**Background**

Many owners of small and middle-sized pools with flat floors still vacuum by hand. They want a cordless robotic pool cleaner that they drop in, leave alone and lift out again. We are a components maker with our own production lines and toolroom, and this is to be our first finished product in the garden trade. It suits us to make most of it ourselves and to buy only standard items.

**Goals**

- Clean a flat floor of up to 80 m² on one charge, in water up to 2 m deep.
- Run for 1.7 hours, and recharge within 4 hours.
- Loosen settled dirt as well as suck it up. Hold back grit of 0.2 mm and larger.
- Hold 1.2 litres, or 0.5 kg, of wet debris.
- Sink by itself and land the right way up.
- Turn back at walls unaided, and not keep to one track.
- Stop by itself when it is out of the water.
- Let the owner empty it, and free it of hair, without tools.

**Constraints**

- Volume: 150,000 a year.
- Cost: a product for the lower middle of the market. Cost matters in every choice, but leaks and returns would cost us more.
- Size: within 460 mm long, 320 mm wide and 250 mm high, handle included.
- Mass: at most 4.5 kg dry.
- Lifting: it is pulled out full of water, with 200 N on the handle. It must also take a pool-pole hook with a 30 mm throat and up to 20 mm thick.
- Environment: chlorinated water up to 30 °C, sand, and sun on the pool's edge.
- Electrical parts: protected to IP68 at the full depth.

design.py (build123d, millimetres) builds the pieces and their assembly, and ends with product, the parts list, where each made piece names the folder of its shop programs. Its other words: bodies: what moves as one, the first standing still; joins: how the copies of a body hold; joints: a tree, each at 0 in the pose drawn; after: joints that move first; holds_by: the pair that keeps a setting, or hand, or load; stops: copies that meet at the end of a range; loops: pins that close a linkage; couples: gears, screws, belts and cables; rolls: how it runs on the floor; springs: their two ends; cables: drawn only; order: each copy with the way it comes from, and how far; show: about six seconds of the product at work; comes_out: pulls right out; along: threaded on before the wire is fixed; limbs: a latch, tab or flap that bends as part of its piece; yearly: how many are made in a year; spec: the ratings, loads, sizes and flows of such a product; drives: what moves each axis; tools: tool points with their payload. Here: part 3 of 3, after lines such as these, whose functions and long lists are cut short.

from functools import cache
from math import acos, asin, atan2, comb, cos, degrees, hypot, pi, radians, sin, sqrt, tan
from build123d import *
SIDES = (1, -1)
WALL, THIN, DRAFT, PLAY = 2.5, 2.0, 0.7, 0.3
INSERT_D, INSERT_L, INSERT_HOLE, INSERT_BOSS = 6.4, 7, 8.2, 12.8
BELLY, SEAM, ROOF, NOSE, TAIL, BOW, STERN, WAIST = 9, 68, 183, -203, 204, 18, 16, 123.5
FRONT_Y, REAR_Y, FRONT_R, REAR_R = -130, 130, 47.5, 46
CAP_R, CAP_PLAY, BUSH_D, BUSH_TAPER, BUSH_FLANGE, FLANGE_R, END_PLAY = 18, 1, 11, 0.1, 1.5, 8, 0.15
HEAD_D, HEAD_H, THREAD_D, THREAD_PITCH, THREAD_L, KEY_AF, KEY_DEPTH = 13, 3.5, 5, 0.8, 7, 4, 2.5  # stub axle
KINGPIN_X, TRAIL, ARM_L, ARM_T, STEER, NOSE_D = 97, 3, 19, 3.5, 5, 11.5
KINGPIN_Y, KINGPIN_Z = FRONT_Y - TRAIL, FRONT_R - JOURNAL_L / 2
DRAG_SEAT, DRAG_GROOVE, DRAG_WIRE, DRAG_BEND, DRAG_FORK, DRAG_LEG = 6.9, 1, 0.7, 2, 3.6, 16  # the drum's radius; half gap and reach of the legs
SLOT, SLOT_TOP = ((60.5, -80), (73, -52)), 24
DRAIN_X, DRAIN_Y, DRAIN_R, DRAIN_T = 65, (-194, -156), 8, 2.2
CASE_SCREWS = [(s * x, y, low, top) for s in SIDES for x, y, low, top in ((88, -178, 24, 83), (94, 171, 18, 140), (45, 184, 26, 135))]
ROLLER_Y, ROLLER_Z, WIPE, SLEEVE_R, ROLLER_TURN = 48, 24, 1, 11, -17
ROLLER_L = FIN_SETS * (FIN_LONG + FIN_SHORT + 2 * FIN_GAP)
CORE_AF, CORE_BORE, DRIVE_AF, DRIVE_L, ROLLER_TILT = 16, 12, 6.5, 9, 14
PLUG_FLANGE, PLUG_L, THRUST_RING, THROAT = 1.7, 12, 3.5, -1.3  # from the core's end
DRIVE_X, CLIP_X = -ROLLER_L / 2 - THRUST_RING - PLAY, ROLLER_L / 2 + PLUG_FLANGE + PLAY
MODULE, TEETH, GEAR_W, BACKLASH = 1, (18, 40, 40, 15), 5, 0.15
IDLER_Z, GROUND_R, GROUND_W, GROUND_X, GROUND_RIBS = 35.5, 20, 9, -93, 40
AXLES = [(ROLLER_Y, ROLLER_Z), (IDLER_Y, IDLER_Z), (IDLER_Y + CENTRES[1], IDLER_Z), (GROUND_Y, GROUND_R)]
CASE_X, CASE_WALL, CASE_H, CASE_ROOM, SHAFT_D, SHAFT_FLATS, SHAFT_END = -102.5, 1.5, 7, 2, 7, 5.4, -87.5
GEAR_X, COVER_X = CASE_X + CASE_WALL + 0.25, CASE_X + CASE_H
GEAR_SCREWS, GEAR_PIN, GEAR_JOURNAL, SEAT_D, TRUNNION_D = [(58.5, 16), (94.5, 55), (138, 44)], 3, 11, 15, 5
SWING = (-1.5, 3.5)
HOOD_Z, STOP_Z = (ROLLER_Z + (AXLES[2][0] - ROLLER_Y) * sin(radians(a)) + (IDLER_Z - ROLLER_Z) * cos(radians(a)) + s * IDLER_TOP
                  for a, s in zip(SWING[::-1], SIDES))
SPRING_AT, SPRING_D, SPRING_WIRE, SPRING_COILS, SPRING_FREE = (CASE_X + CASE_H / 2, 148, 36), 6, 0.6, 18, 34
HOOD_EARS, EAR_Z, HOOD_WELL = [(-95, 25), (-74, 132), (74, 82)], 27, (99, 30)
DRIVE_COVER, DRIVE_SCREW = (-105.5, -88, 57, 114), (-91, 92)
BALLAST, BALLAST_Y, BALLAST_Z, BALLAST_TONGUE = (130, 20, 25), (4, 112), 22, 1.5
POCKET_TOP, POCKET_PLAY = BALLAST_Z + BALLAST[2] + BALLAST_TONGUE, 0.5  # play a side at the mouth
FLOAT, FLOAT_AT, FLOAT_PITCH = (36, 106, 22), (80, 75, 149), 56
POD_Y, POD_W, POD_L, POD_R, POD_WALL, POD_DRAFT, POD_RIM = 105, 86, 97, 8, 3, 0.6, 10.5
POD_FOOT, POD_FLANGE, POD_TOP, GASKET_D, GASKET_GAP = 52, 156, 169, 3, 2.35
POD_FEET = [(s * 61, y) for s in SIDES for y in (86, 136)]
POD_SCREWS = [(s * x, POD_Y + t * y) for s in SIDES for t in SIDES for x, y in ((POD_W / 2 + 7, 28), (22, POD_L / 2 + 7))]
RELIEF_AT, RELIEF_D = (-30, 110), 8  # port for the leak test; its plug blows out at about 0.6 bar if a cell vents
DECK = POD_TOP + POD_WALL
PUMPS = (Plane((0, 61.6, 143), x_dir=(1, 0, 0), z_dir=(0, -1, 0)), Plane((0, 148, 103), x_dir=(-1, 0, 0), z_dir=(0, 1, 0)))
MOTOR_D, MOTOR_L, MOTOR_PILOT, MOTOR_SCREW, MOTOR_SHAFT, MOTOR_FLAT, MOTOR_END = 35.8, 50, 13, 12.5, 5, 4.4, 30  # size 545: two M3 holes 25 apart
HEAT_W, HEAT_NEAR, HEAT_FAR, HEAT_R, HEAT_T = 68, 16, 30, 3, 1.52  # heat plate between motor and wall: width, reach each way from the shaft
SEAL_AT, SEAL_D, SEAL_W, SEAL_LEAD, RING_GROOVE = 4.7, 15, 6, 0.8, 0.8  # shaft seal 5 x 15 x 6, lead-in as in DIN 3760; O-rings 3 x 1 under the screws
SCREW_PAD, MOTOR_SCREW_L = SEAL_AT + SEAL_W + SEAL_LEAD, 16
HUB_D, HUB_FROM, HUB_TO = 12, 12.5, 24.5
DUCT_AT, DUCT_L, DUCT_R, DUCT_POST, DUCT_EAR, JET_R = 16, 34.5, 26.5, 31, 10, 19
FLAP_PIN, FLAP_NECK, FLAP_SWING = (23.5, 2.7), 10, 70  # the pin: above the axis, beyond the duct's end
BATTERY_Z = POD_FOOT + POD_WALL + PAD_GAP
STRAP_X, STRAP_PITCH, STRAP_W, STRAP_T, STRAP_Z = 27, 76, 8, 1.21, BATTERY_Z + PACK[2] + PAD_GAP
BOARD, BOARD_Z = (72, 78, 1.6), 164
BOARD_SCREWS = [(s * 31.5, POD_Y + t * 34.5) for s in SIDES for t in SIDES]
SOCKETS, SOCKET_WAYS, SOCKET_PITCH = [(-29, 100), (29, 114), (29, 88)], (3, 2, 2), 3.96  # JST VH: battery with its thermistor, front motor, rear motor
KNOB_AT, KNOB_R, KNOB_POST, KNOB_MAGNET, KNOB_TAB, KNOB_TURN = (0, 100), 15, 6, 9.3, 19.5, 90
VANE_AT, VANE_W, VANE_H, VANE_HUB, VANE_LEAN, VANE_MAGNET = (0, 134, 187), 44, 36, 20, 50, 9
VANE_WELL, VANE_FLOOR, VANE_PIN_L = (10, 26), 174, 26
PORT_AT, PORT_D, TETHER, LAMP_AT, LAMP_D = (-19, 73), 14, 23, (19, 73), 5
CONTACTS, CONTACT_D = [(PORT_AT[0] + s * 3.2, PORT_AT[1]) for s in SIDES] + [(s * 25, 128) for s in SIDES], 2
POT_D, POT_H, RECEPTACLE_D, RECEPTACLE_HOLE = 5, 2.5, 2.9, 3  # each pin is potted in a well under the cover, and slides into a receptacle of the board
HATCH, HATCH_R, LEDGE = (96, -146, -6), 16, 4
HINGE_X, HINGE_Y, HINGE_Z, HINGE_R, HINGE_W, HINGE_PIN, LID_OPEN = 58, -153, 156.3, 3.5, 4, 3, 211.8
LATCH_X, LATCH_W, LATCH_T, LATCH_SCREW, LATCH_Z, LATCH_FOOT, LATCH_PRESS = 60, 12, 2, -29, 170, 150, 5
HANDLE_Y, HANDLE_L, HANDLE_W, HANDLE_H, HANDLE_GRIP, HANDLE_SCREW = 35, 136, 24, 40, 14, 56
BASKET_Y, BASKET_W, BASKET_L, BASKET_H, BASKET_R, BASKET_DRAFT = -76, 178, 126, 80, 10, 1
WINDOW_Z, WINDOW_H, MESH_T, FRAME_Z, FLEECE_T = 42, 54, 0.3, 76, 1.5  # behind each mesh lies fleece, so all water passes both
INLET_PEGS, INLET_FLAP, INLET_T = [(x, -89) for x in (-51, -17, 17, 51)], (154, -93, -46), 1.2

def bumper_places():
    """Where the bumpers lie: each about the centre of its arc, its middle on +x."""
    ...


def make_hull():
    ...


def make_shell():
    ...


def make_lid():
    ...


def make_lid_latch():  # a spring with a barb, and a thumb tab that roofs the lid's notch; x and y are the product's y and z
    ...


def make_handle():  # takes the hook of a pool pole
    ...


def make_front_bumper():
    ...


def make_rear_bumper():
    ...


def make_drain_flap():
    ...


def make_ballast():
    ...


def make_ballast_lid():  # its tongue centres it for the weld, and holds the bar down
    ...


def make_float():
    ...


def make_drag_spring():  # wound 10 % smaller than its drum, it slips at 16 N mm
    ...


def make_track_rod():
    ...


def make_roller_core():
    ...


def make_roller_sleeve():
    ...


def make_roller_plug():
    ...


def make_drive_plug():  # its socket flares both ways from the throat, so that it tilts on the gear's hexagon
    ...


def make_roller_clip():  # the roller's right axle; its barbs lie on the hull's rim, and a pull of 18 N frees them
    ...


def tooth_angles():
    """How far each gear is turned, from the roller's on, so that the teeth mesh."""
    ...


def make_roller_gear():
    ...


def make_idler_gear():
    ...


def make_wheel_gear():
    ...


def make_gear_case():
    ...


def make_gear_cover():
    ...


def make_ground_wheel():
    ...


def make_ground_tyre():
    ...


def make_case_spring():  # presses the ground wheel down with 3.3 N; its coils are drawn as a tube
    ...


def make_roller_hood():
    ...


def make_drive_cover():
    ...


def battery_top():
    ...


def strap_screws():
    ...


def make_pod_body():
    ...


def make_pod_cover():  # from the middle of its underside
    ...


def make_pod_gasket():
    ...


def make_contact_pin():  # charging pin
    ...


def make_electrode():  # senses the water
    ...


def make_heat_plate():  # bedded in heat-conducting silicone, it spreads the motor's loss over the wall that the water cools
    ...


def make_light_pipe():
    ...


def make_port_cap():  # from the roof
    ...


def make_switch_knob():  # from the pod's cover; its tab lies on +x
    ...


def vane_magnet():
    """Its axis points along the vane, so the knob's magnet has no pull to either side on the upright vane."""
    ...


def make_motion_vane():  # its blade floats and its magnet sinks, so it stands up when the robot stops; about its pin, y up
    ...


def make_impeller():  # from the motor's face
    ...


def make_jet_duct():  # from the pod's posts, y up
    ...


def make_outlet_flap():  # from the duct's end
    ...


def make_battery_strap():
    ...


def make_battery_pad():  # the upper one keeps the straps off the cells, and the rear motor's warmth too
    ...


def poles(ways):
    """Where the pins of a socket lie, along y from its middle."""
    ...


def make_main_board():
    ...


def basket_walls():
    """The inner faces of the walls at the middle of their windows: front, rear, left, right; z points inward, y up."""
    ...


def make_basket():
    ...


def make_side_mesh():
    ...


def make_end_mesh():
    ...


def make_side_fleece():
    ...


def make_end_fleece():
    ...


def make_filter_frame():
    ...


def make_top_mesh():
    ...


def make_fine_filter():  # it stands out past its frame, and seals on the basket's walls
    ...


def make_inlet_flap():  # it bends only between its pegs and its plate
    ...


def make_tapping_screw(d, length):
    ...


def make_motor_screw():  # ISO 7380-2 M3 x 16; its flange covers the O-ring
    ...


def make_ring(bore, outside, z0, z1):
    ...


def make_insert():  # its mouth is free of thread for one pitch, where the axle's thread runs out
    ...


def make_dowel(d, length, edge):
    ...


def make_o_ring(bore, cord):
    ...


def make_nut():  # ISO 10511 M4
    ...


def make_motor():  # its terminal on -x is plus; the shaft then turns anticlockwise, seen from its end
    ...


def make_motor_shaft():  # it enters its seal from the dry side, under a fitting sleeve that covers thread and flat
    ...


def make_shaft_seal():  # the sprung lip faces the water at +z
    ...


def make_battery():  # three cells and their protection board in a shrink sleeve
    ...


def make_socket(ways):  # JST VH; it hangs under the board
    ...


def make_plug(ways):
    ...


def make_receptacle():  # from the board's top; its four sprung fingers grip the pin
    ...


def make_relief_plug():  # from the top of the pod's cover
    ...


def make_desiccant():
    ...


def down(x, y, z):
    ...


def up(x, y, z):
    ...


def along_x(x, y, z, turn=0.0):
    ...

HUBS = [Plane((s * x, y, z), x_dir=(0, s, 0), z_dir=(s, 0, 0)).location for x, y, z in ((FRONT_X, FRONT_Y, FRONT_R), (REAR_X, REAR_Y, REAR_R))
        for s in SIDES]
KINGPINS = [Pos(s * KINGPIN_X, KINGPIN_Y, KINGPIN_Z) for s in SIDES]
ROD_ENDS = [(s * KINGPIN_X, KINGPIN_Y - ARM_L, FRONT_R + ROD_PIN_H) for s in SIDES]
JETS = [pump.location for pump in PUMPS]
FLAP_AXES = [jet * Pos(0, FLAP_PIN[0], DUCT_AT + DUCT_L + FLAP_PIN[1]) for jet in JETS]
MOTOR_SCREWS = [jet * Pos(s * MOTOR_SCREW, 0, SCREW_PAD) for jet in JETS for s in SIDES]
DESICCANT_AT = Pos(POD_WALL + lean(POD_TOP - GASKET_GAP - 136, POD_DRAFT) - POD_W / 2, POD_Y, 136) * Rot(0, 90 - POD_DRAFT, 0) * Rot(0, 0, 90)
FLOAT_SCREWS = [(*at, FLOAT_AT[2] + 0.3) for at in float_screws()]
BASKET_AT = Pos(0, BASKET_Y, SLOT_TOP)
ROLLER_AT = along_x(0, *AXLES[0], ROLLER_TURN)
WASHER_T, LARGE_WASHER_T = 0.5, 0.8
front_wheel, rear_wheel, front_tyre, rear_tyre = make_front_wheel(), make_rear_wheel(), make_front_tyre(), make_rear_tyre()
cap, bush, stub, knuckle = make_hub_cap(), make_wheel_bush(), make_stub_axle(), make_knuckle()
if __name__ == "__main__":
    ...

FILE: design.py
    idler, rear_bumper, latch = make_idler_gear(), make_rear_bumper(), make_lid_latch()
    ballast, foam, side_mesh, end_mesh = make_ballast(), make_float(), make_side_mesh(), make_end_mesh()
    impeller, duct, flap, strap, contact = make_impeller(), make_jet_duct(), make_outlet_flap(), make_battery_strap(), make_contact_pin()
    motor, shaft, seal, nut, socket, lead_plug = make_motor(), make_motor_shaft(), make_shaft_seal(), make_nut(), make_socket(2), make_plug(2)
    ballast_lid, side_fleece, end_fleece, battery_pad = make_ballast_lid(), make_side_fleece(), make_end_fleece(), make_battery_pad()
    heat_plate, electrode, receptacle, potting = make_heat_plate(), make_electrode(), make_receptacle(), make_ring(CONTACT_D, POT_D, -POT_H, 0)
    tiny, short, screw, long, stubby, big, stout = (make_tapping_screw(*size)
            for size in ((2.2, 6.5), (2.9, 6.5), (2.9, 9.5), (2.9, 13), (3.5, 9.5), (3.5, 13), (4.2, 13)))
    motor_screw, screw_ring, insert = make_motor_screw(), make_o_ring(3, 1), make_insert()
    washer, large_washer = make_ring(3.2, 7, 0, WASHER_T), make_ring(3.7, 11, 0, LARGE_WASHER_T)
    gear_pin, lid_pin, flap_pin, angles = make_dowel(GEAR_PIN, 8, 0.3), make_dowel(HINGE_PIN, 10, 0.3), make_dowel(2, 16, 0.2), tooth_angles()
    assembly = Compound(children=[
        Location() * make_hull(),  # Hull-1
        Location() * make_shell(),  # Shell-1
        Location() * make_lid(),  # Lid-1
        *[along_x(s * LATCH_X, 0, 0) * latch for s in SIDES],  # Lid latch
        *[up(s * LATCH_X, LATCH_SCREW, LATCH_Z - THIN) * screw for s in SIDES],  # Latch screw
        *[along_x(s * HINGE_X - 5, HINGE_Y, HINGE_Z) * lid_pin for s in SIDES],  # Lid pin
        Pos(0, HANDLE_Y, ROOF) * make_handle(),  # Handle-1
        *[up(s * HANDLE_SCREW, HANDLE_Y, ROOF - WALL) * large_washer for s in SIDES],  # Handle washer
        *[up(s * HANDLE_SCREW, HANDLE_Y, ROOF - WALL - LARGE_WASHER_T) * big for s in SIDES],  # Handle screw
        *[up(x, y, top - WALL) * big for x, y, _, top in CASE_SCREWS],  # Shell screw
        bumper_places()[0][0] * make_front_bumper(),  # Front bumper-1
        *[place * rear_bumper for place, _ in bumper_places()[1:]],  # Rear bumper
        Location() * make_drain_flap(),  # Drain flap-1
        *[Pos(0, y, BALLAST_Z) * ballast for y in BALLAST_Y],  # Ballast

        *[Pos(0, y, POCKET_TOP) * ballast_lid for y in BALLAST_Y],  # Ballast lid
        *[Pos(s * FLOAT_AT[0], *FLOAT_AT[1:]) * Pos(0, 0, 0.3) * foam for s in SIDES],  # Float
        *[up(*at) * large_washer for at in FLOAT_SCREWS],  # Float washer
        *[up(*at) * Pos(0, 0, LARGE_WASHER_T) * stubby for at in FLOAT_SCREWS],  # Float screw
        *[hub * front_wheel for hub in HUBS[:2]],  # Front wheel
        *[hub * front_tyre for hub in HUBS[:2]],  # Front tyre
        *[hub * cap for hub in HUBS[:2]],  # Front hub cap
        *[hub * rear_wheel for hub in HUBS[2:]],  # Rear wheel
        *[hub * rear_tyre for hub in HUBS[2:]],  # Rear tyre
        *[hub * cap for hub in HUBS[2:]],  # Rear hub cap
        *[hub * bush for hub in HUBS],  # Wheel bush
        HUBS[0] * Pos(0, 0, END_PLAY + BUSH_FLANGE + DRAG_GROOVE / 2) * make_drag_spring(),  # Drag spring-1
        *[place * stub for place in HUBS + KINGPINS],  # Stub axle
        *[place * insert for place in HUBS + KINGPINS],  # Insert
        *[Pos(s * KINGPIN_X, KINGPIN_Y, FRONT_R) * Rot(0, 90 - 90 * s, 0) * knuckle for s in SIDES],  # Knuckle
        Pos(0, KINGPIN_Y - ARM_L, FRONT_R + ARM_T / 2) * make_track_rod(),  # Track rod-1
        *[down(*at) * washer for at in ROD_ENDS],  # Rod washer
        *[down(*at) * Pos(0, 0, WASHER_T) * short for at in ROD_ENDS],  # Rod screw
        ROLLER_AT * make_roller_core(),  # Roller core-1
        ROLLER_AT * make_roller_sleeve(),  # Roller sleeve-1
        ROLLER_AT * Pos(0, 0, ROLLER_L / 2) * make_roller_plug(),  # Roller plug-1
        ROLLER_AT * Rot(180, 0, 0) * Pos(0, 0, ROLLER_L / 2) * make_drive_plug(),  # Drive plug-1
        along_x(CLIP_X, *AXLES[0]) * make_roller_clip(),  # Roller clip-1
        along_x(GEAR_X, *AXLES[0], angles[0]) * make_roller_gear(),  # Roller gear-1
        *[along_x(GEAR_X, *AXLES[k], angles[k]) * idler for k in (1, 2)],  # Idler gear
        along_x(GEAR_X, *AXLES[3], angles[3]) * make_wheel_gear(),  # Wheel gear-1
        *[along_x(CASE_X, *at) * gear_pin for at in AXLES[1:3]],  # Gear pin
        along_x(CASE_X, 0, 0) * make_gear_case(),  # Gear case-1
        along_x(COVER_X, 0, 0) * make_gear_cover(),  # Gear cover-1
        *[along_x(COVER_X + CASE_WALL, *at) * tiny for at in GEAR_SCREWS],  # Gear case screw
        along_x(GROUND_X, *AXLES[3], angles[3]) * make_ground_wheel(),  # Ground wheel-1
        along_x(GROUND_X, *AXLES[3], angles[3]) * make_ground_tyre(),  # Ground tyre-1
        along_x(SHAFT_END + 1.5, *AXLES[3]) * screw,  # Ground wheel screw-1
        Pos(SPRING_AT) * make_case_spring(),  # Case spring-1
        Location() * make_roller_hood(),  # Roller hood-1
        *[down(*at, EAR_Z + THIN) * screw for at in HOOD_EARS],  # Hood screw
        up(*HOOD_WELL, ROLLER_Z - WALL) * screw,  # Hood bottom screw-1
        Location() * make_drive_cover(),  # Drive cover-1
        up(*DRIVE_SCREW, BELLY - WALL + 1.3) * tiny,  # Drive cover screw-1
        Location() * make_pod_body(),  # Pod body-1
        *[down(*at, POD_FOOT + POD_WALL) * stout for at in POD_FEET],  # Pod foot screw
        Pos(0, POD_Y, POD_TOP - GASKET_GAP / 2) * make_pod_gasket(),  # Pod gasket-1
        Pos(0, POD_Y, POD_TOP) * make_pod_cover(),  # Pod cover-1
        *[down(*at, DECK) * long for at in POD_SCREWS],  # Pod cover screw
        Pos(*RELIEF_AT, DECK) * make_relief_plug(),  # Relief plug-1
        *[Pos(0, POD_Y, z) * battery_pad for z in (POD_FOOT + POD_WALL, battery_top())],  # Battery pad
        Pos(0, POD_Y, BATTERY_Z) * make_battery(),  # Battery-1
        *[Pos(s * STRAP_X, POD_Y, STRAP_Z) * strap for s in SIDES],  # Battery strap
        *[down(*at, STRAP_Z + STRAP_T) * screw for at in strap_screws()],  # Strap screw
        DESICCANT_AT * make_desiccant(),  # Desiccant-1
        Pos(0, POD_Y, BOARD_Z) * make_main_board(),  # Main board-1
        *[up(*at, BOARD_Z) * tiny for at in BOARD_SCREWS],  # Board screw
        Pos(*SOCKETS[0], BOARD_Z) * make_socket(3),  # Battery socket-1
        Pos(*SOCKETS[0], BOARD_Z) * make_plug(3),  # Battery plug-1
        *[Pos(*at, BOARD_Z) * socket for at in SOCKETS[1:]],  # Socket
        *[Pos(*at, BOARD_Z) * lead_plug for at in SOCKETS[1:]],  # Plug
        *[Pos(*at, POD_TOP) * contact for at in CONTACTS[:2]],  # Contact pin
        *[Pos(*at, POD_TOP) * electrode for at in CONTACTS[2:]],  # Electrode
        *[Pos(*at, POD_TOP) * potting for at in CONTACTS],  # Potting
        *[Pos(*at, BOARD_Z + BOARD[2]) * receptacle for at in CONTACTS],  # Pin receptacle
        Pos(*LAMP_AT, POD_TOP) * make_light_pipe(),  # Light pipe-1
        Pos(*PORT_AT, ROOF) * make_port_cap(),  # Port cap-1
        Pos(*KNOB_AT, DECK) * Rot(0, 0, -KNOB_TURN / 2) * make_switch_knob(),  # Switch knob-1
        Pos(*KNOB_AT, DECK) * Rot(0, 0, -KNOB_TURN / 2) * Pos(-KNOB_MAGNET, 0, 0.2) * make_dowel(6, 3, 0.2),  # Knob magnet-1
        Pos(*KNOB_AT, DECK + 3.75) * make_o_ring(KNOB_POST, 1.5),  # Knob O-ring-1
        Pos(VANE_AT) * Rot(90, 0, 0) * make_motion_vane(),  # Motion vane-1
        Pos(VANE_AT) * Rot(90, 0, 0) * vane_magnet(),  # Vane magnet-1
        along_x(-VANE_PIN_L / 2, *VANE_AT[1:]) * make_dowel(HINGE_PIN, VANE_PIN_L, 0.3),  # Vane pin-1
        *[jet * motor for jet in JETS],  # Motor
        *[jet * shaft for jet in JETS],  # Motor shaft
        *[jet * Rot(0, 0, turn) * Pos(0, (HEAT_NEAR - HEAT_FAR) / 2) * heat_plate for jet, turn in zip(JETS, (0, 180))],  # Heat plate
        *[jet * Pos(0, 0, SEAL_AT) * seal for jet in JETS],  # Shaft seal
        *[place * Pos(0, 0, -RING_GROOVE / 2) * screw_ring for place in MOTOR_SCREWS],  # Motor screw O-ring
        *[place * motor_screw for place in MOTOR_SCREWS],  # Motor screw
        *[jet * impeller for jet in JETS],  # Impeller
        *[jet * Pos(0, 0, HUB_TO) * nut for jet in JETS],  # Impeller nut
        *[jet * Pos(0, 0, DUCT_AT) * duct for jet in JETS],  # Jet duct
        *[jet * Pos(s * DUCT_POST, 0, DUCT_AT + WALL) * long for jet in JETS for s in SIDES],  # Duct screw
        *[jet * Pos(0, 0, DUCT_AT + DUCT_L) * flap for jet in JETS],  # Outlet flap
        *[place * Rot(0, 90, 0) * Pos(0, 0, -8) * flap_pin for place in FLAP_AXES],  # Flap pin
        BASKET_AT * make_basket(),  # Basket-1
        *[BASKET_AT * wall.location * side_fleece for wall in basket_walls()[:2]],  # Side fleece
        *[BASKET_AT * wall.location * end_fleece for wall in basket_walls()[2:]],  # End fleece
        *[BASKET_AT * wall.offset(FLEECE_T).location * side_mesh for wall in basket_walls()[:2]],  # Side mesh
        *[BASKET_AT * wall.offset(FLEECE_T).location * end_mesh for wall in basket_walls()[2:]],  # End mesh
        Pos(0, 0, SLOT_TOP + THIN) * make_inlet_flap(),  # Inlet flap-1
        BASKET_AT * Pos(0, 0, FRAME_Z) * make_filter_frame(),  # Filter frame-1
        BASKET_AT * Pos(0, 0, FRAME_Z - FLEECE_T) * make_fine_filter(),  # Fine filter-1
        BASKET_AT * Pos(0, 0, FRAME_Z - FLEECE_T - MESH_T) * make_top_mesh(),  # Top mesh-1
    ])


# ---------------------------------------------------------------- product

def made(name, material, finish, folder=None, **more):
    return {name: {"folder": folder or name.lower().replace(" ", "_"), "material": material, "finish": finish, **more}}


def stainless(size, *names, **more):
    return {name: {"bought": size, "material": "stainless steel 316", "finish": "stainless steel", **more} for name in names}


def copies(name, *numbers):
    return [f"{name}-{k}" for k in (numbers if len(numbers) > 1 else range(1, numbers[0] + 1))]


def put(names, way=None, travel=40, **more):
    step = {"put": [names] if isinstance(names, str) else names, **more}
    return {**step, "from": list(way), "travel": travel} if way else step


def hinge(name, on, at, axis=(1, 0, 0), **more):
    return {"name": name, "type": "hinge", "on": on, "moves": name, "at": list(at), "axis": list(axis), **more}


def lead(socket, pole, *way):
    """A wire from one pole of a plug along the given points and directions."""
    x, y = SOCKETS[socket]
    start = ((x, y + pole * poles(SOCKET_WAYS[socket])[-1], BOARD_Z - 16.4), (0, 0, -1))
    return {"d": 1.8 if pole else 1.2, "finish": ("red", "white", "black")[pole + 1] + " plastic",
            "through": [["frame", list(p), list(d)] for p, d in (start, *way)]}


UP, DOWN, RIGHT, LEFT, FORE, AFT = (0, 0, 1), (0, 0, -1), (1, 0, 0), (-1, 0, 0), (0, -1, 0), (0, 1, 0)
GREY, DARK, TEAL, LIGHT, WHITE = "#4b4f54 plastic", "#34373b plastic", "#45d0cc plastic", "#9ba3a6 plastic", "white plastic"
MOTOR = ("brushed DC pump motor 545, 12 V 30 W, 3600 rpm, ball bearings, 5 mm stainless shaft with flat, "
         "suppressed by a choke and 4.7 nF from each brush to the can")
KNURLED = "knurled hinge pin {}, stainless, straight knurl at one end"
WHEELS = [("right front wheel", "Front", 1), ("left front wheel", "Front", 2), ("right rear wheel", "Rear", 1), ("left rear wheel", "Rear", 2)]
ENDS = [("front", 1, FORE), ("rear", 2, AFT)]
PINS = copies("Contact pin", 2) + copies("Electrode", 2)
PLUGS = [("Battery plug-1", "Battery socket-1"), ("Plug-1", "Socket-1"), ("Plug-2", "Socket-2")]
FRONT_TAB, REAR_TAB = PUMPS[0].origin.Y + MOTOR_L + 4.5, PUMPS[1].origin.Y - MOTOR_L - 4.5  # the motors' terminals
HIGH, LOW = (pump.origin.Z for pump in PUMPS)

# Rails: 11.1 V from the pack (10 A protection), through a 6.3 A fuse, to both motor sockets and to a 5 V, 150 mA regulator;
# 12.6 V, 1.8 A from the charging pins, out of a constant-current, constant-voltage adaptor, through the charge switch Q3 and Q4.
# The controller shuts that switch only with the adaptor present and the pack's thermistor (white wire, socket 1) between 0 and 45 C,
# and opens it 45 minutes after the pack reaches 12.5 V, or at once at 12.7 V. The pins are dead in the pool. Switched off, the board draws 0.3 mA.
# Front motor (2.7 A running): socket 2, switched by Q1. Rear motor: socket 3, switched by Q2.
# The motors face opposite ways, so the red lead ends on the left of the front one and on the right of the rear one: both impellers blow outward.
# They run in turn and share a shunt, by which the controller holds the start to 9 A and finds a stall.
# The knob's and the vane's Hall switches and the lamp stand on the board; electrodes and charging pins plug into it.
# The electrodes are read by pulses through a capacitor, so no direct current eats them.
# Knob off, dry electrodes or a pack over 55 C cut both motors. Each lead lies in a loop, so that the pod's cover lifts 70 mm to reach the plugs.
CABLES = [
    *[lead(0, pole, ((x, 112 + 3 * pole, 133 + pole), AFT), ((x, 137, 123), DOWN), ((x, 110, 112), FORE), ((x, 84, 110), (0, -0.9, -0.4)),
           ((end, 75, 94), DOWN), ((end, 75, battery_top() - 0.8), DOWN)) for pole, x, end in ((-1, -25, -32.4), (0, -29, -34.3), (1, -33, -36.2))],
    lead(1, -1, ((33, 114, 116), DOWN), ((33, 128, 99), AFT), ((32, 141, 116), UP), ((10, 141, 136), LEFT), ((-12, 127, HIGH), FORE),
         ((-12, FRONT_TAB, HIGH), FORE)),
    lead(1, 1, ((26, 117, 116), DOWN), ((26, 126, 103), AFT), ((26, 135, 116), UP), ((20, 135, 139), (-0.7, -0.1, 0.7)), ((12, 125, HIGH), FORE),
         ((12, FRONT_TAB, HIGH), FORE)),
    lead(2, -1, ((28, 69, 106), DOWN), ((12, 68, 92), LEFT), ((-4, 68, 104), UP), ((5, 70, 113), (0.9, 0.4, 0)), ((12, 79, 108), (0.2, 0.7, -0.7)),
         ((12, 88, LOW), AFT), ((12, REAR_TAB, LOW), AFT)),
    lead(2, 1, ((33, 100, 112), DOWN), ((33, 89, 95), FORE), ((29, 78, 107), UP), ((19, 77, 118), LEFT), ((-5, 75, 119), LEFT),
         ((-15, 77, 110), (0, 0.4, -0.9)), ((-12, 87, LOW), AFT), ((-12, REAR_TAB, LOW), AFT)),
]

product = {
    "name": "Cordless robotic pool cleaner",
    "yearly": 150000,
    "pieces": {
        **made("Hull", "ABS", GREY), **made("Shell", "ASA", DARK), **made("Lid", "ASA", GREY), **made("Lid latch", "acetal (POM)", TEAL),
        **made("Handle", "ASA", TEAL),
        **made("Front bumper", "TPE", LIGHT), **made("Rear bumper", "TPE", LIGHT), **made("Drain flap", "silicone", LIGHT),
        **made("Ballast", "mild steel S235", "zinc steel"), **made("Ballast lid", "ABS", GREY), **made("Float", "foam", WHITE),
        **made("Front wheel", "PP", GREY), **made("Front tyre", "TPE", DARK), **made("Front hub cap", "PP-GF30", TEAL, "hub_cap"),
        **made("Rear wheel", "PP", GREY), **made("Rear tyre", "TPE", TEAL), **made("Rear hub cap", "PP-GF30", DARK, "hub_cap"),
        **made("Wheel bush", "acetal (POM)", WHITE),
        **made("Stub axle", "stainless steel 316", "stainless steel",
               threads=[{"male": True, "d": THREAD_D, "pitch": THREAD_PITCH, "from": [0, 0, -THREAD_PITCH], "to": [0, 0, -THREAD_L]}]),
        **made("Knuckle", "PBT-GF30", DARK), **made("Track rod", "stainless steel 316", "stainless steel"),
        **made("Drag spring", "stainless steel 304", "stainless steel", flexible=True),
        **made("Roller core", "ABS", DARK), **made("Roller sleeve", "TPE", "#6c7075 plastic"), **made("Roller plug", "ABS", DARK),
        **made("Drive plug", "ABS", DARK), **made("Roller clip", "acetal (POM)", GREY),
        **made("Roller gear", "acetal (POM)", WHITE), **made("Idler gear", "acetal (POM)", WHITE), **made("Wheel gear", "acetal (POM)", WHITE),
        **made("Gear case", "ABS", LIGHT), **made("Gear cover", "ABS", DARK), **made("Ground wheel", "PP", DARK), **made("Ground tyre", "TPE", TEAL),
        **made("Case spring", "stainless steel 304", "stainless steel"), **made("Roller hood", "ABS", DARK), **made("Drive cover", "ABS", GREY),
        **made("Pod body", "PC-ABS V0", LIGHT), **made("Pod cover", "PC-ABS V0", LIGHT), **made("Pod gasket", "silicone", "#c8552e plastic"),
        **made("Battery pad", "foam", DARK), **made("Battery strap", "stainless steel 304", "stainless steel"),
        **made("Main board", "FR4", "green plastic"), **made("Heat plate", "aluminium 5052-H32", "aluminium"),
        **made("Contact pin", "brass C260", "gold"), **made("Electrode", "stainless steel 316", "stainless steel"),
        **made("Light pipe", "PC", "clear"), **made("Port cap", "silicone", DARK),
        **made("Switch knob", "ASA", TEAL), **made("Motion vane", "PP", TEAL),
        **made("Impeller", "PP-GF30", WHITE), **made("Jet duct", "ABS", GREY), **made("Outlet flap", "ABS", TEAL),
        **made("Basket", "PP", LIGHT), **made("Side mesh", "PP", WHITE, flexible=True), **made("End mesh", "PP", WHITE, flexible=True),
        **made("Top mesh", "PP", WHITE, flexible=True), **made("Inlet flap", "silicone", LIGHT), **made("Filter frame", "PP", LIGHT),
        **made("Fine filter", "felt", "white felt"), **made("Side fleece", "felt", "white felt"), **made("End fleece", "felt", "white felt"),
        **stainless("TAPPING 2.2x6.5", "Gear case screw", "Drive cover screw", "Board screw"), **stainless("TAPPING 2.9x6.5", "Rod screw"),
        **stainless("TAPPING 2.9x9.5", "Latch screw", "Ground wheel screw", "Hood screw", "Hood bottom screw", "Strap screw"),
        **stainless("TAPPING 2.9x13", "Pod cover screw", "Duct screw"),
        **stainless("TAPPING 3.5x9.5", "Float screw"), **stainless("TAPPING 3.5x13", "Handle screw", "Shell screw"),
        **stainless("TAPPING 4.2x13", "Pod foot screw"),
        **stainless("ISO10511 M4", "Impeller nut"), **stainless("ISO7089 M3", "Rod washer"),
        **stainless("flanged button head screw ISO7380-2 M3x16, stainless, with locking patch", "Motor screw",
                    threads=[{"male": True, "d": 3, "pitch": 0.5, "from": [0, 0, 0], "to": [0, 0, -MOTOR_SCREW_L]}]),
        **stainless("large washer ISO7093 M3.5, 11 x 0.8, stainless", "Float washer", "Handle washer"),
        **stainless(KNURLED.format("3 x 8"), "Gear pin"), **stainless(KNURLED.format("3 x 10"), "Lid pin"),
        **stainless(KNURLED.format("2 x 16"), "Flap pin"), **stainless(KNURLED.format("3 x 26"), "Vane pin"),
        # The inserts' knurl melts into the plastic, so they are drawn at the size of their hole
        **stainless("heat-set insert M5 x 7, stainless, knurl 7.1, countersunk mouth, for a hole of 6.4", "Insert",
                    threads=[{"male": False, "d": THREAD_D, "pitch": THREAD_PITCH, "from": [0, 0, -THREAD_PITCH], "to": [0, 0, -INSERT_L]}]),
        **{name: {"bought": "MAGNET 6x3"} for name in ("Knob magnet", "Vane magnet")},  # coated with epoxy against the water
        "Knob O-ring": {"bought": "ORING 6x1.5", "material": "rubber EPDM"}, "Motor screw O-ring": {"bought": "ORING 3x1", "material": "rubber EPDM"},
        "Shaft seal": {"bought": "rotary shaft seal 5 x 15 x 6, twin lip, NBR, stainless spring", "material": "rubber NBR", "finish": "black rubber",
                       "grams": 1.8},
        "Motor": {"bought": MOTOR, "material": "steel", "finish": "zinc steel", "grams": 160,
                  "threads": [{"male": False, "d": 3, "pitch": 0.5, "from": [s * MOTOR_SCREW, 0, 0], "to": [s * MOTOR_SCREW, 0, -4.5]}
                              for s in SIDES]},
        "Motor shaft": {"bought": MOTOR, "material": "stainless steel 316", "finish": "stainless steel", "grams": 12,
                        "threads": [{"male": True, "d": 4, "pitch": 0.7, "from": [0, 0, HUB_TO - 0.5], "to": [0, 0, MOTOR_END]}]},
        "Battery": {"bought": "lithium-ion battery pack 3S 21700, 11.1 V 5 Ah, 75 x 66 x 24, with protection board and thermistor",
                    "material": "steel", "finish": "#2f6fc0 plastic", "grams": 225},
        "Socket": {"bought": "JST VH board socket, 2 ways, 10 A", "material": "PA6", "finish": WHITE, "grams": 0.6},
        "Plug": {"bought": "JST VH lead plug, 2 ways, 10 A", "material": "PA6", "finish": WHITE, "grams": 0.8},
        "Battery socket": {"bought": "JST VH board socket, 3 ways, 10 A", "material": "PA6", "finish": WHITE, "grams": 0.9},
        "Battery plug": {"bought": "JST VH lead plug, 3 ways, 10 A", "material": "PA6", "finish": WHITE, "grams": 1.2},
        "Pin receptacle": {"bought": "board receptacle for a 2 mm pin, sprung clip, gold-plated, 8 A", "material": "brass", "finish": "gold",
                           "grams": 0.09},
        "Potting": {"bought": "two-part epoxy potting resin", "material": "resin", "finish": "black plastic", "grams": 0.05},
        "Relief plug": {"bought": "silicone blanking plug for an 8 mm hole", "material": "silicone", "finish": "#c8552e plastic", "grams": 0.4},
        "Desiccant": {"bought": "silica gel sachet 2 g, self-adhesive", "material": "card", "finish": "white paper", "grams": 2},
    },
    "bodies": {
        "frame": ["Hull-1"],
        **{name: [f"{end} wheel-{k}", f"{end} tyre-{k}", f"Wheel bush-{n}"] for n, (name, end, k) in enumerate(WHEELS, 1)},
        **{f"{side} knuckle": [f"{part}-{k}" for part in ("Knuckle", "Insert", "Stub axle", "Front hub cap", "Rod washer", "Rod screw")] + more
           for k, side, more in ((1, "right", ["Drag spring-1"]), (2, "left", []))},  # the spring rocks on its drum until a leg meets the peg
        "track rod": ["Track rod-1"],
        "gear case": ["Gear case-1", "Gear cover-1", *copies("Gear pin", 2), *copies("Gear case screw", 3)],
        "ground wheel": ["Wheel gear-1", "Ground wheel-1", "Ground tyre-1", "Ground wheel screw-1"],
        "rear idler": ["Idler gear-2"], "front idler": ["Idler gear-1"],
        "roller": ["Roller core-1", "Roller sleeve-1", "Roller plug-1", "Drive plug-1",
                   "Roller gear-1"],  # its hexagon has 0.4 of play in the drive plug
        **{f"{end} impeller": [f"Motor shaft-{k}", f"Impeller-{k}", f"Impeller nut-{k}"] for end, k, _ in ENDS},
        **{f"{end} flap": [f"Outlet flap-{k}"] for end, k, _ in ENDS},
        "lid": ["Lid-1", *copies("Lid latch", 2), *copies("Latch screw", 2)],
        "knob": ["Switch knob-1", "Knob magnet-1"], "vane": ["Motion vane-1", "Vane magnet-1"],
        "basket": ["Basket-1", *copies("Side mesh", 2), *copies("End mesh", 2), *copies("Side fleece", 2), *copies("End fleece", 2), "Inlet flap-1",
                   "Filter frame-1", "Fine filter-1", "Top mesh-1"],
    },
    "joins": [
        *[[f"{end} tyre-{k}", f"{end} wheel-{k}", "overmould"] for _, end, k in WHEELS],
        *[[f"{end} hub cap-{k}", f"Stub axle-{n}", "overmould"] for n, (_, end, k) in enumerate(WHEELS, 1)],
        *[[f"Wheel bush-{n}", f"{end} wheel-{k}", "press"] for n, (_, end, k) in enumerate(WHEELS, 1)],
        # The knurled inserts are melted in, not pressed. The kingpins go into them with thread locker, the wheels' axles hand-tight without it
        *[[f"Insert-{k}", f"Knuckle-{k}" if k < 3 else "Hull-1", "press"] for k in range(1, 7)],
        *[[f"{part}-{k}", host.format(k), how] for k in (1, 2) for part, host, how in (
            ("Gear pin", "Gear case-1", "press"), ("Lid pin", "Shell-1", "press"), ("Flap pin", "Jet duct-{}", "press"),
            ("Shaft seal", "Pod body-1", "press"), ("Heat plate", "Pod body-1", "glue"), ("Ballast lid", "Hull-1", "weld"),
            ("Side fleece", "Basket-1", "weld"), ("End fleece", "Basket-1", "weld"), ("Side mesh", "Side fleece-{}", "weld"),
            ("End mesh", "End fleece-{}", "weld"))],
        ["Roller sleeve-1", "Roller core-1", "overmould"], ["Ground tyre-1", "Ground wheel-1", "overmould"],
        ["Motion vane-1", "Vane magnet-1", "overmould"],
        ["Roller plug-1", "Roller core-1", "glue"], ["Drive plug-1", "Roller core-1", "glue"], ["Roller clip-1", "Hull-1", "snap"],
        ["Port cap-1", "Shell-1", "snap"],
        ["Drain flap-1", "Hull-1", "snap"], ["Inlet flap-1", "Basket-1", "snap"], ["Filter frame-1", "Basket-1", "snap"],
        ["Fine filter-1", "Filter frame-1", "weld"], ["Top mesh-1", "Fine filter-1", "weld"], ["Vane pin-1", "Shell-1", "press"],
        *[pair for k, name in enumerate(PINS, 1) for pair in (
            ["Pod cover-1", name, "overmould"], [f"Potting-{k}", "Pod cover-1", "glue"], [f"Potting-{k}", name, "glue"],
            [f"Pin receptacle-{k}", "Main board-1", "solder"], [name, f"Pin receptacle-{k}", "clamp"])],
        *[[socket, "Main board-1", "solder"] for _, socket in PLUGS],
        *[[plug, socket, "press"] for plug, socket in PLUGS],  # each plug also latches
        ["Light pipe-1", "Pod cover-1", "glue"], ["Port cap-1", "Pod cover-1", "press"], ["Relief plug-1", "Pod cover-1", "press"],
        ["Desiccant-1", "Pod body-1", "glue"], ["Battery pad-1", "Pod body-1", "glue"], ["Battery pad-2", "Battery-1", "glue"],
        ["Knob magnet-1", "Switch knob-1", "glue"],
    ],
    "joints": [
        *[hinge(f"{end} impeller", "frame", pump.origin, way) for (end, _, way), pump in zip(ENDS, PUMPS)],
        hinge("right knuckle", "frame", KINGPINS[0].position, UP, range=[-STEER, STEER]), hinge("left knuckle", "frame", KINGPINS[1].position, UP),
        hinge("track rod", "right knuckle", ROD_ENDS[0], UP),
        *[hinge(name, name.split()[0] + " knuckle" if end == "Front" else "frame", hub.position) for (name, end, _), hub in zip(WHEELS, HUBS)],
        hinge("gear case", "frame", (COVER_X, *AXLES[0]), range=list(SWING), lifted=True),
        *[hinge(name, "gear case", (GEAR_X + GEAR_W / 2, *at)) for name, at in zip(("roller", "front idler", "rear idler", "ground wheel"), AXLES)],
        *[hinge(f"{end} flap", "frame", place.position, -pump.x_dir, range=[0, FLAP_SWING], holds_by="load")
          for (end, _, _), place, pump in zip(ENDS, FLAP_AXES, PUMPS)],
        hinge("lid", "frame", (0, HINGE_Y, HINGE_Z), range=[0, LID_OPEN], holds_by="hand",
              after={"right latch": LATCH_PRESS, "left latch": LATCH_PRESS}),
        hinge("knob", "frame", (*KNOB_AT, DECK), UP, range=[0, KNOB_TURN], holds_by=["Knob O-ring-1", "Switch knob-1"]),
        hinge("vane", "frame", VANE_AT, range=[-VANE_LEAN, VANE_LEAN], holds_by="load"),
        {"name": "basket", "type": "slide", "on": "frame", "moves": "basket", "at": [0, BASKET_Y, SLOT_TOP], "axis": UP, "range": [0, 170],
         "comes_out": True, "holds_by": "hand", "after": {"lid": LID_OPEN}},
    ],
    "limbs": [
        *[{"name": f"{side} latch", "of": f"Lid latch-{k}", "box": [[HATCH[2] - LEDGE - 8, LATCH_FOOT + 6, -LATCH_W], [0, ROOF + 6, LATCH_W]],
           "at": [s * LATCH_X, HATCH[2] - LEDGE - 1.3, LATCH_FOOT + 6],
           "axis": RIGHT, "range": [0, LATCH_PRESS]} for k, (side, s) in enumerate(zip(("right", "left"), SIDES), 1)],
        {"name": "drain flap", "of": "Drain flap-1", "box": [[-DRAIN_X, DRAIN_Y[0] + 10, 15], [DRAIN_X, DRAIN_Y[1], 45]],
         "at": [0, DRAIN_Y[0] + 10, 38.5], "axis": LEFT, "range": [0, 40]},
        {"name": "inlet flap", "of": "Inlet flap-1", "box": [[-INLET_FLAP[0], INLET_FLAP[1] + 9, -2], [INLET_FLAP[0], 0, 5]],
         "at": [0, INLET_FLAP[1] + 9, SLOT_TOP + THIN + INLET_T], "axis": RIGHT, "range": [0, 70]},
    ],
    "stops": [
        {"joint": "gear case", "at": SWING[0], "between": ["Gear case-1", "Drive cover-1"]},
        {"joint": "gear case", "at": SWING[1], "between": ["Gear case-1", "Roller hood-1"]},
        *[{"joint": "right knuckle", "at": s * STEER, "between": ["Knuckle-1", "Hull-1"]} for s in SIDES],
        *[{"joint": f"{end} flap", "at": at, "between": [f"Outlet flap-{k}", f"Jet duct-{k}"]} for end, k, _ in ENDS for at in (0, FLAP_SWING)],
        *[{"joint": "lid", "at": at, "between": ["Lid-1", "Shell-1"]} for at in (0, LID_OPEN)],
        *[{"joint": "knob", "at": at, "between": ["Switch knob-1", "Pod cover-1"]} for at in (0, KNOB_TURN)],
        *[{"joint": "vane", "at": s * VANE_LEAN, "between": ["Motion vane-1", "Shell-1"]} for s in SIDES],
        {"joint": "basket", "at": 0, "between": ["Basket-1", "Hull-1"]},
    ],
    "loops": [{"between": ["track rod", "left knuckle"], "at": ROD_ENDS[1], "axis": UP}],
    "couples": [
        {"follows": "rear idler", "drive": "ground wheel", "ratio": -TEETH[3] / TEETH[2], "between": ["Idler gear-2", "Wheel gear-1"]},
        {"follows": "front idler", "drive": "rear idler", "ratio": -TEETH[2] / TEETH[1], "between": ["Idler gear-1", "Idler gear-2"]},
        {"follows": "roller", "drive": "front idler", "ratio": -TEETH[1] / TEETH[0], "between": ["Roller gear-1", "Idler gear-1"]},
    ],
    "springs": [{"copy": "Case spring-1", "from": ["gear case", SPRING_AT], "to": ["frame", [*SPRING_AT[:2], HOOD_Z]]}],
    "rolls": {"along": FORE, "wheels": [*[[name, f"{end} tyre-{k}"] for name, end, k in WHEELS], ["ground wheel", "Ground tyre-1"]]},
    "drives": [{"joint": f"{end} impeller", "by": [f"Motor-{k}", f"Motor shaft-{k}"], "rated": 0.055, "peak": 0.2, "speed": 3600 * 6, "brake": False}
               for end, k, _ in ENDS],
    "tools": [{"on": "Basket-1", "at": [0, BASKET_Y, SLOT_TOP + BASKET_H / 2], "payload_kg": 0.5}],  # a basket of wet dirt
    "cables": CABLES,
    "order": [
        put("Hull-1"), put(copies("Ballast", 2), UP, 120), put(copies("Ballast lid", 2), UP, 100),
        put(copies("Insert", 5, 6), UP, 60), put("Insert-3", RIGHT), put("Insert-4", LEFT), put("Drain flap-1", DOWN),
        put("Drive cover-1", DOWN, 15), put("Drive cover screw-1", DOWN, 15),
        # Tyres, hub caps, roller sleeve, pod cover and vane are injected round their inserts in the mould, not poured or pushed on
        {"group": "ground wheel", "steps": [put("Ground wheel-1"), put("Ground tyre-1", in_place="poured")]},
        {"group": "roller drive", "steps": [
            put("Gear case-1"), put(copies("Gear pin", 2), RIGHT, 15),
            *[put(name, RIGHT, 20) for name in ("Idler gear-1", "Idler gear-2", "Wheel gear-1", "Roller gear-1")],
            put("Gear cover-1", RIGHT, 30), put(copies("Gear case screw", 3), RIGHT, 15), put("@ground wheel", RIGHT, 15),
            put("Ground wheel screw-1", RIGHT, 15)]},
        put("@roller drive", UP, 140), put("Case spring-1", UP, 110), put("Roller hood-1", UP, 120), put(copies("Hood screw", 3), UP, 120),
        put("Hood bottom screw-1", DOWN, 30),
        {"group": "roller", "steps": [put("Roller core-1"), put("Roller sleeve-1", in_place="poured"), put("Roller plug-1", RIGHT, 20),
                                      put("Drive plug-1", LEFT, 20), put("Roller clip-1", RIGHT, 15)]},
        put("@roller", turn={"at": [0.6 - ROLLER_L / 2 - THROAT, ROLLER_Y, ROLLER_Z - 5], "axis": AFT, "angle": ROLLER_TILT},
            path=[[DRIVE_L + 1, 0, 0], [0, 0, -60]]),
        *[step for k, s in enumerate(SIDES, 1) for step in (
            {"group": f"knuckle {k}", "steps": [put(f"Knuckle-{k}"), put(f"Insert-{k}", (s, 0, 0), 15)]},
            put(f"@knuckle {k}", path=[[-s * 20, 0, 0], [0, 0, 100]]))],
        put(copies("Stub axle", 5, 6), UP, 100), put("Track rod-1", UP, 90), put(copies("Rod washer", 2), UP, 90),
        put(copies("Rod screw", 2), UP, 90),
        {"group": "board", "steps": [put("Main board-1"), put([socket for _, socket in PLUGS], DOWN, 15), put(copies("Pin receptacle", 4), UP, 10)]},
        {"group": "pod cover", "steps": [
            put(PINS), put("Pod cover-1", UP, 20), put(copies("Potting", 4), in_place="poured"), put("Light pipe-1", UP, 20), put("@board", DOWN, 20),
            put(copies("Board screw", 4), DOWN, 25), put("Pod gasket-1", DOWN, 30),
            put([plug for plug, _ in PLUGS], DOWN, 20)]},  # they hang on the leads, and go in while the cover is held over the pod
        *[{"group": f"{end} motor", "steps": [put([f"Motor-{k}", f"Motor shaft-{k}"]), put(f"Heat plate-{k}", way, 35)]} for end, k, way in ENDS],
        {"group": "pod", "steps": [
            put("Pod body-1"), *[put(f"Shaft seal-{k}", way, 20) for _, k, way in ENDS],
            put("Battery pad-1", UP, 120), put("Battery-1", UP, 120), put("Battery pad-2", UP, 100), put(copies("Battery strap", 2), UP, 100),
            put(copies("Strap screw", 4), UP, 100),
            *[step for end, k, way in ENDS[::-1] for step in (
                put(f"@{end} motor", path=[[0, -way[1] * (MOTOR_END + 0.7), 0], [0, 0, 90]]),
                *[put(copies(part, 2 * k - 1, 2 * k), way, 35) for part in ("Motor screw O-ring", "Motor screw")], put(f"Impeller-{k}", way, 25),
                put(f"Impeller nut-{k}", way, 10))],
            put("Desiccant-1", path=[[3, 0, 0], [0, 0, 60]]),
            put("@pod cover", UP, 30), put(copies("Pod cover screw", 8), UP, 30), put("Relief plug-1", UP, 15)]},
        put("@pod", UP, 90), put(copies("Pod foot screw", 4), UP, 140),
        put("Knob O-ring-1", UP, 15), {"group": "knob", "steps": [put("Switch knob-1"), put("Knob magnet-1", DOWN, 10)]}, put("@knob", UP, 20),
        put(["Front bumper-1", *copies("Rear bumper", 2)], UP, 20),
        {"group": "shell", "steps": [
            put("Shell-1"), put("Handle-1", UP, 20), put(copies("Handle washer", 2), DOWN, 120), put(copies("Handle screw", 2), DOWN, 130),
            put(copies("Float", 2), DOWN, 110), put(copies("Float washer", 4), DOWN, 90), put(copies("Float screw", 4), DOWN, 100)]},
        put("@shell", UP, 160), put(copies("Shell screw", 6), DOWN, 150),
        {"group": "vane", "steps": [put("Vane magnet-1"), put("Motion vane-1", UP, 20)]}, put("@vane", UP, 30), put("Vane pin-1", RIGHT, 40),
        *[{"group": f"{end} duct", "steps": [put(f"Jet duct-{k}"), put(f"Outlet flap-{k}", way, 15), put(f"Flap pin-{k}", RIGHT, 50)]}
          for end, k, way in ENDS],
        put("@front duct", path=[[0, -52, 0], [0, 0, 80]]), put(copies("Duct screw", 1, 2), FORE, 70), put("@rear duct", AFT, 50),
        put(copies("Duct screw", 3, 4), AFT, 60),
        {"group": "drag bush", "steps": [put("Wheel bush-1"), put("Drag spring-1", RIGHT, 15)]},

        *[step for n, (name, end, k) in enumerate(WHEELS, 1) for way in [RIGHT if k == 1 else LEFT] for step in (
            {"group": name, "steps": [put(f"{end} wheel-{k}"), put(f"{end} tyre-{k}", in_place="poured"),
                                      put("@drag bush" if n == 1 else f"Wheel bush-{n}", LEFT if k == 1 else RIGHT, 25)]},
            {"group": f"axle {n}", "steps": [put(f"Stub axle-{n}"), put(f"{end} hub cap-{k}", way, 20)]},
            put(f"@{name}", way), put(f"@axle {n}", way))],
        {"group": "filter", "steps": [put("Filter frame-1"), put("Fine filter-1", DOWN, 10), put("Top mesh-1", DOWN, 10)]},
        {"group": "basket", "steps": [
            put("Basket-1"), *[put(name, path=[list(wall.z_dir * 15), [0, 0, 100]]) for layer in ("fleece", "mesh")
                               for name, wall in zip(copies(f"Side {layer}", 2) + copies(f"End {layer}", 2), basket_walls())],
            put("Inlet flap-1", UP, 110), put("@filter", UP, 40)]},
        put("@basket", UP, 200),
        {"group": "lid", "steps": [put("Lid-1"), put(copies("Lid latch", 2), path=[[0, 12, 0], [0, 0, -80]]), put(copies("Latch screw", 2), DOWN, 70)]},
        put("@lid", UP, 90), put("Lid pin-1", RIGHT, 80), put("Lid pin-2", LEFT, 80), put("Port cap-1", UP, 15),
    ],
    "show": [
        {"move": {"knob": KNOB_TURN}, "seconds": 0.4},
        {"move": {"rear flap": FLAP_SWING, "inlet flap": 50, "vane": -VANE_LEAN, "right knuckle": STEER, "rear impeller": 720}, "seconds": 0.4},
        {"move": {"roll": 350, "rear impeller": 3600}, "seconds": 1.6, "steady": True},
        {"move": {"rear flap": 0, "front flap": FLAP_SWING, "vane": VANE_LEAN, "right knuckle": -STEER, "front impeller": 720}, "seconds": 0.4},
        {"move": {"roll": 0, "front impeller": 3600}, "seconds": 1.6, "steady": True},
        {"move": {"front flap": 0, "inlet flap": 0, "vane": 0, "right knuckle": 0, "knob": 0, "right latch": LATCH_PRESS, "left latch": LATCH_PRESS},
         "seconds": 0.4},
        {"move": {"lid": LID_OPEN}, "seconds": 0.8},
        {"move": {"basket": 130}, "seconds": 0.8},
    ],
    "spec": {
        "size": [284, 414, 223],
        "grams": 3800,
        "volts": 11.1, "watts": 30, "ip": 68, "run_hours": 1.7,  # the pod is sealed, and all else floods
        "loads": [{"on": "Handle-1", "newtons": 200, "way": UP}],  # lifted out full of water
        "flows": [{"of": "water", "bar": 0.03, "in": [0, -66, 18], "out": list((jet * Pos(5, 0, DUCT_AT + DUCT_L - 2)).position),
                   "open": {"inlet flap": 70, f"{end} flap": FLAP_SWING}, "bore": 8} for (end, _, _), jet in zip(ENDS, JETS)],
    },
}
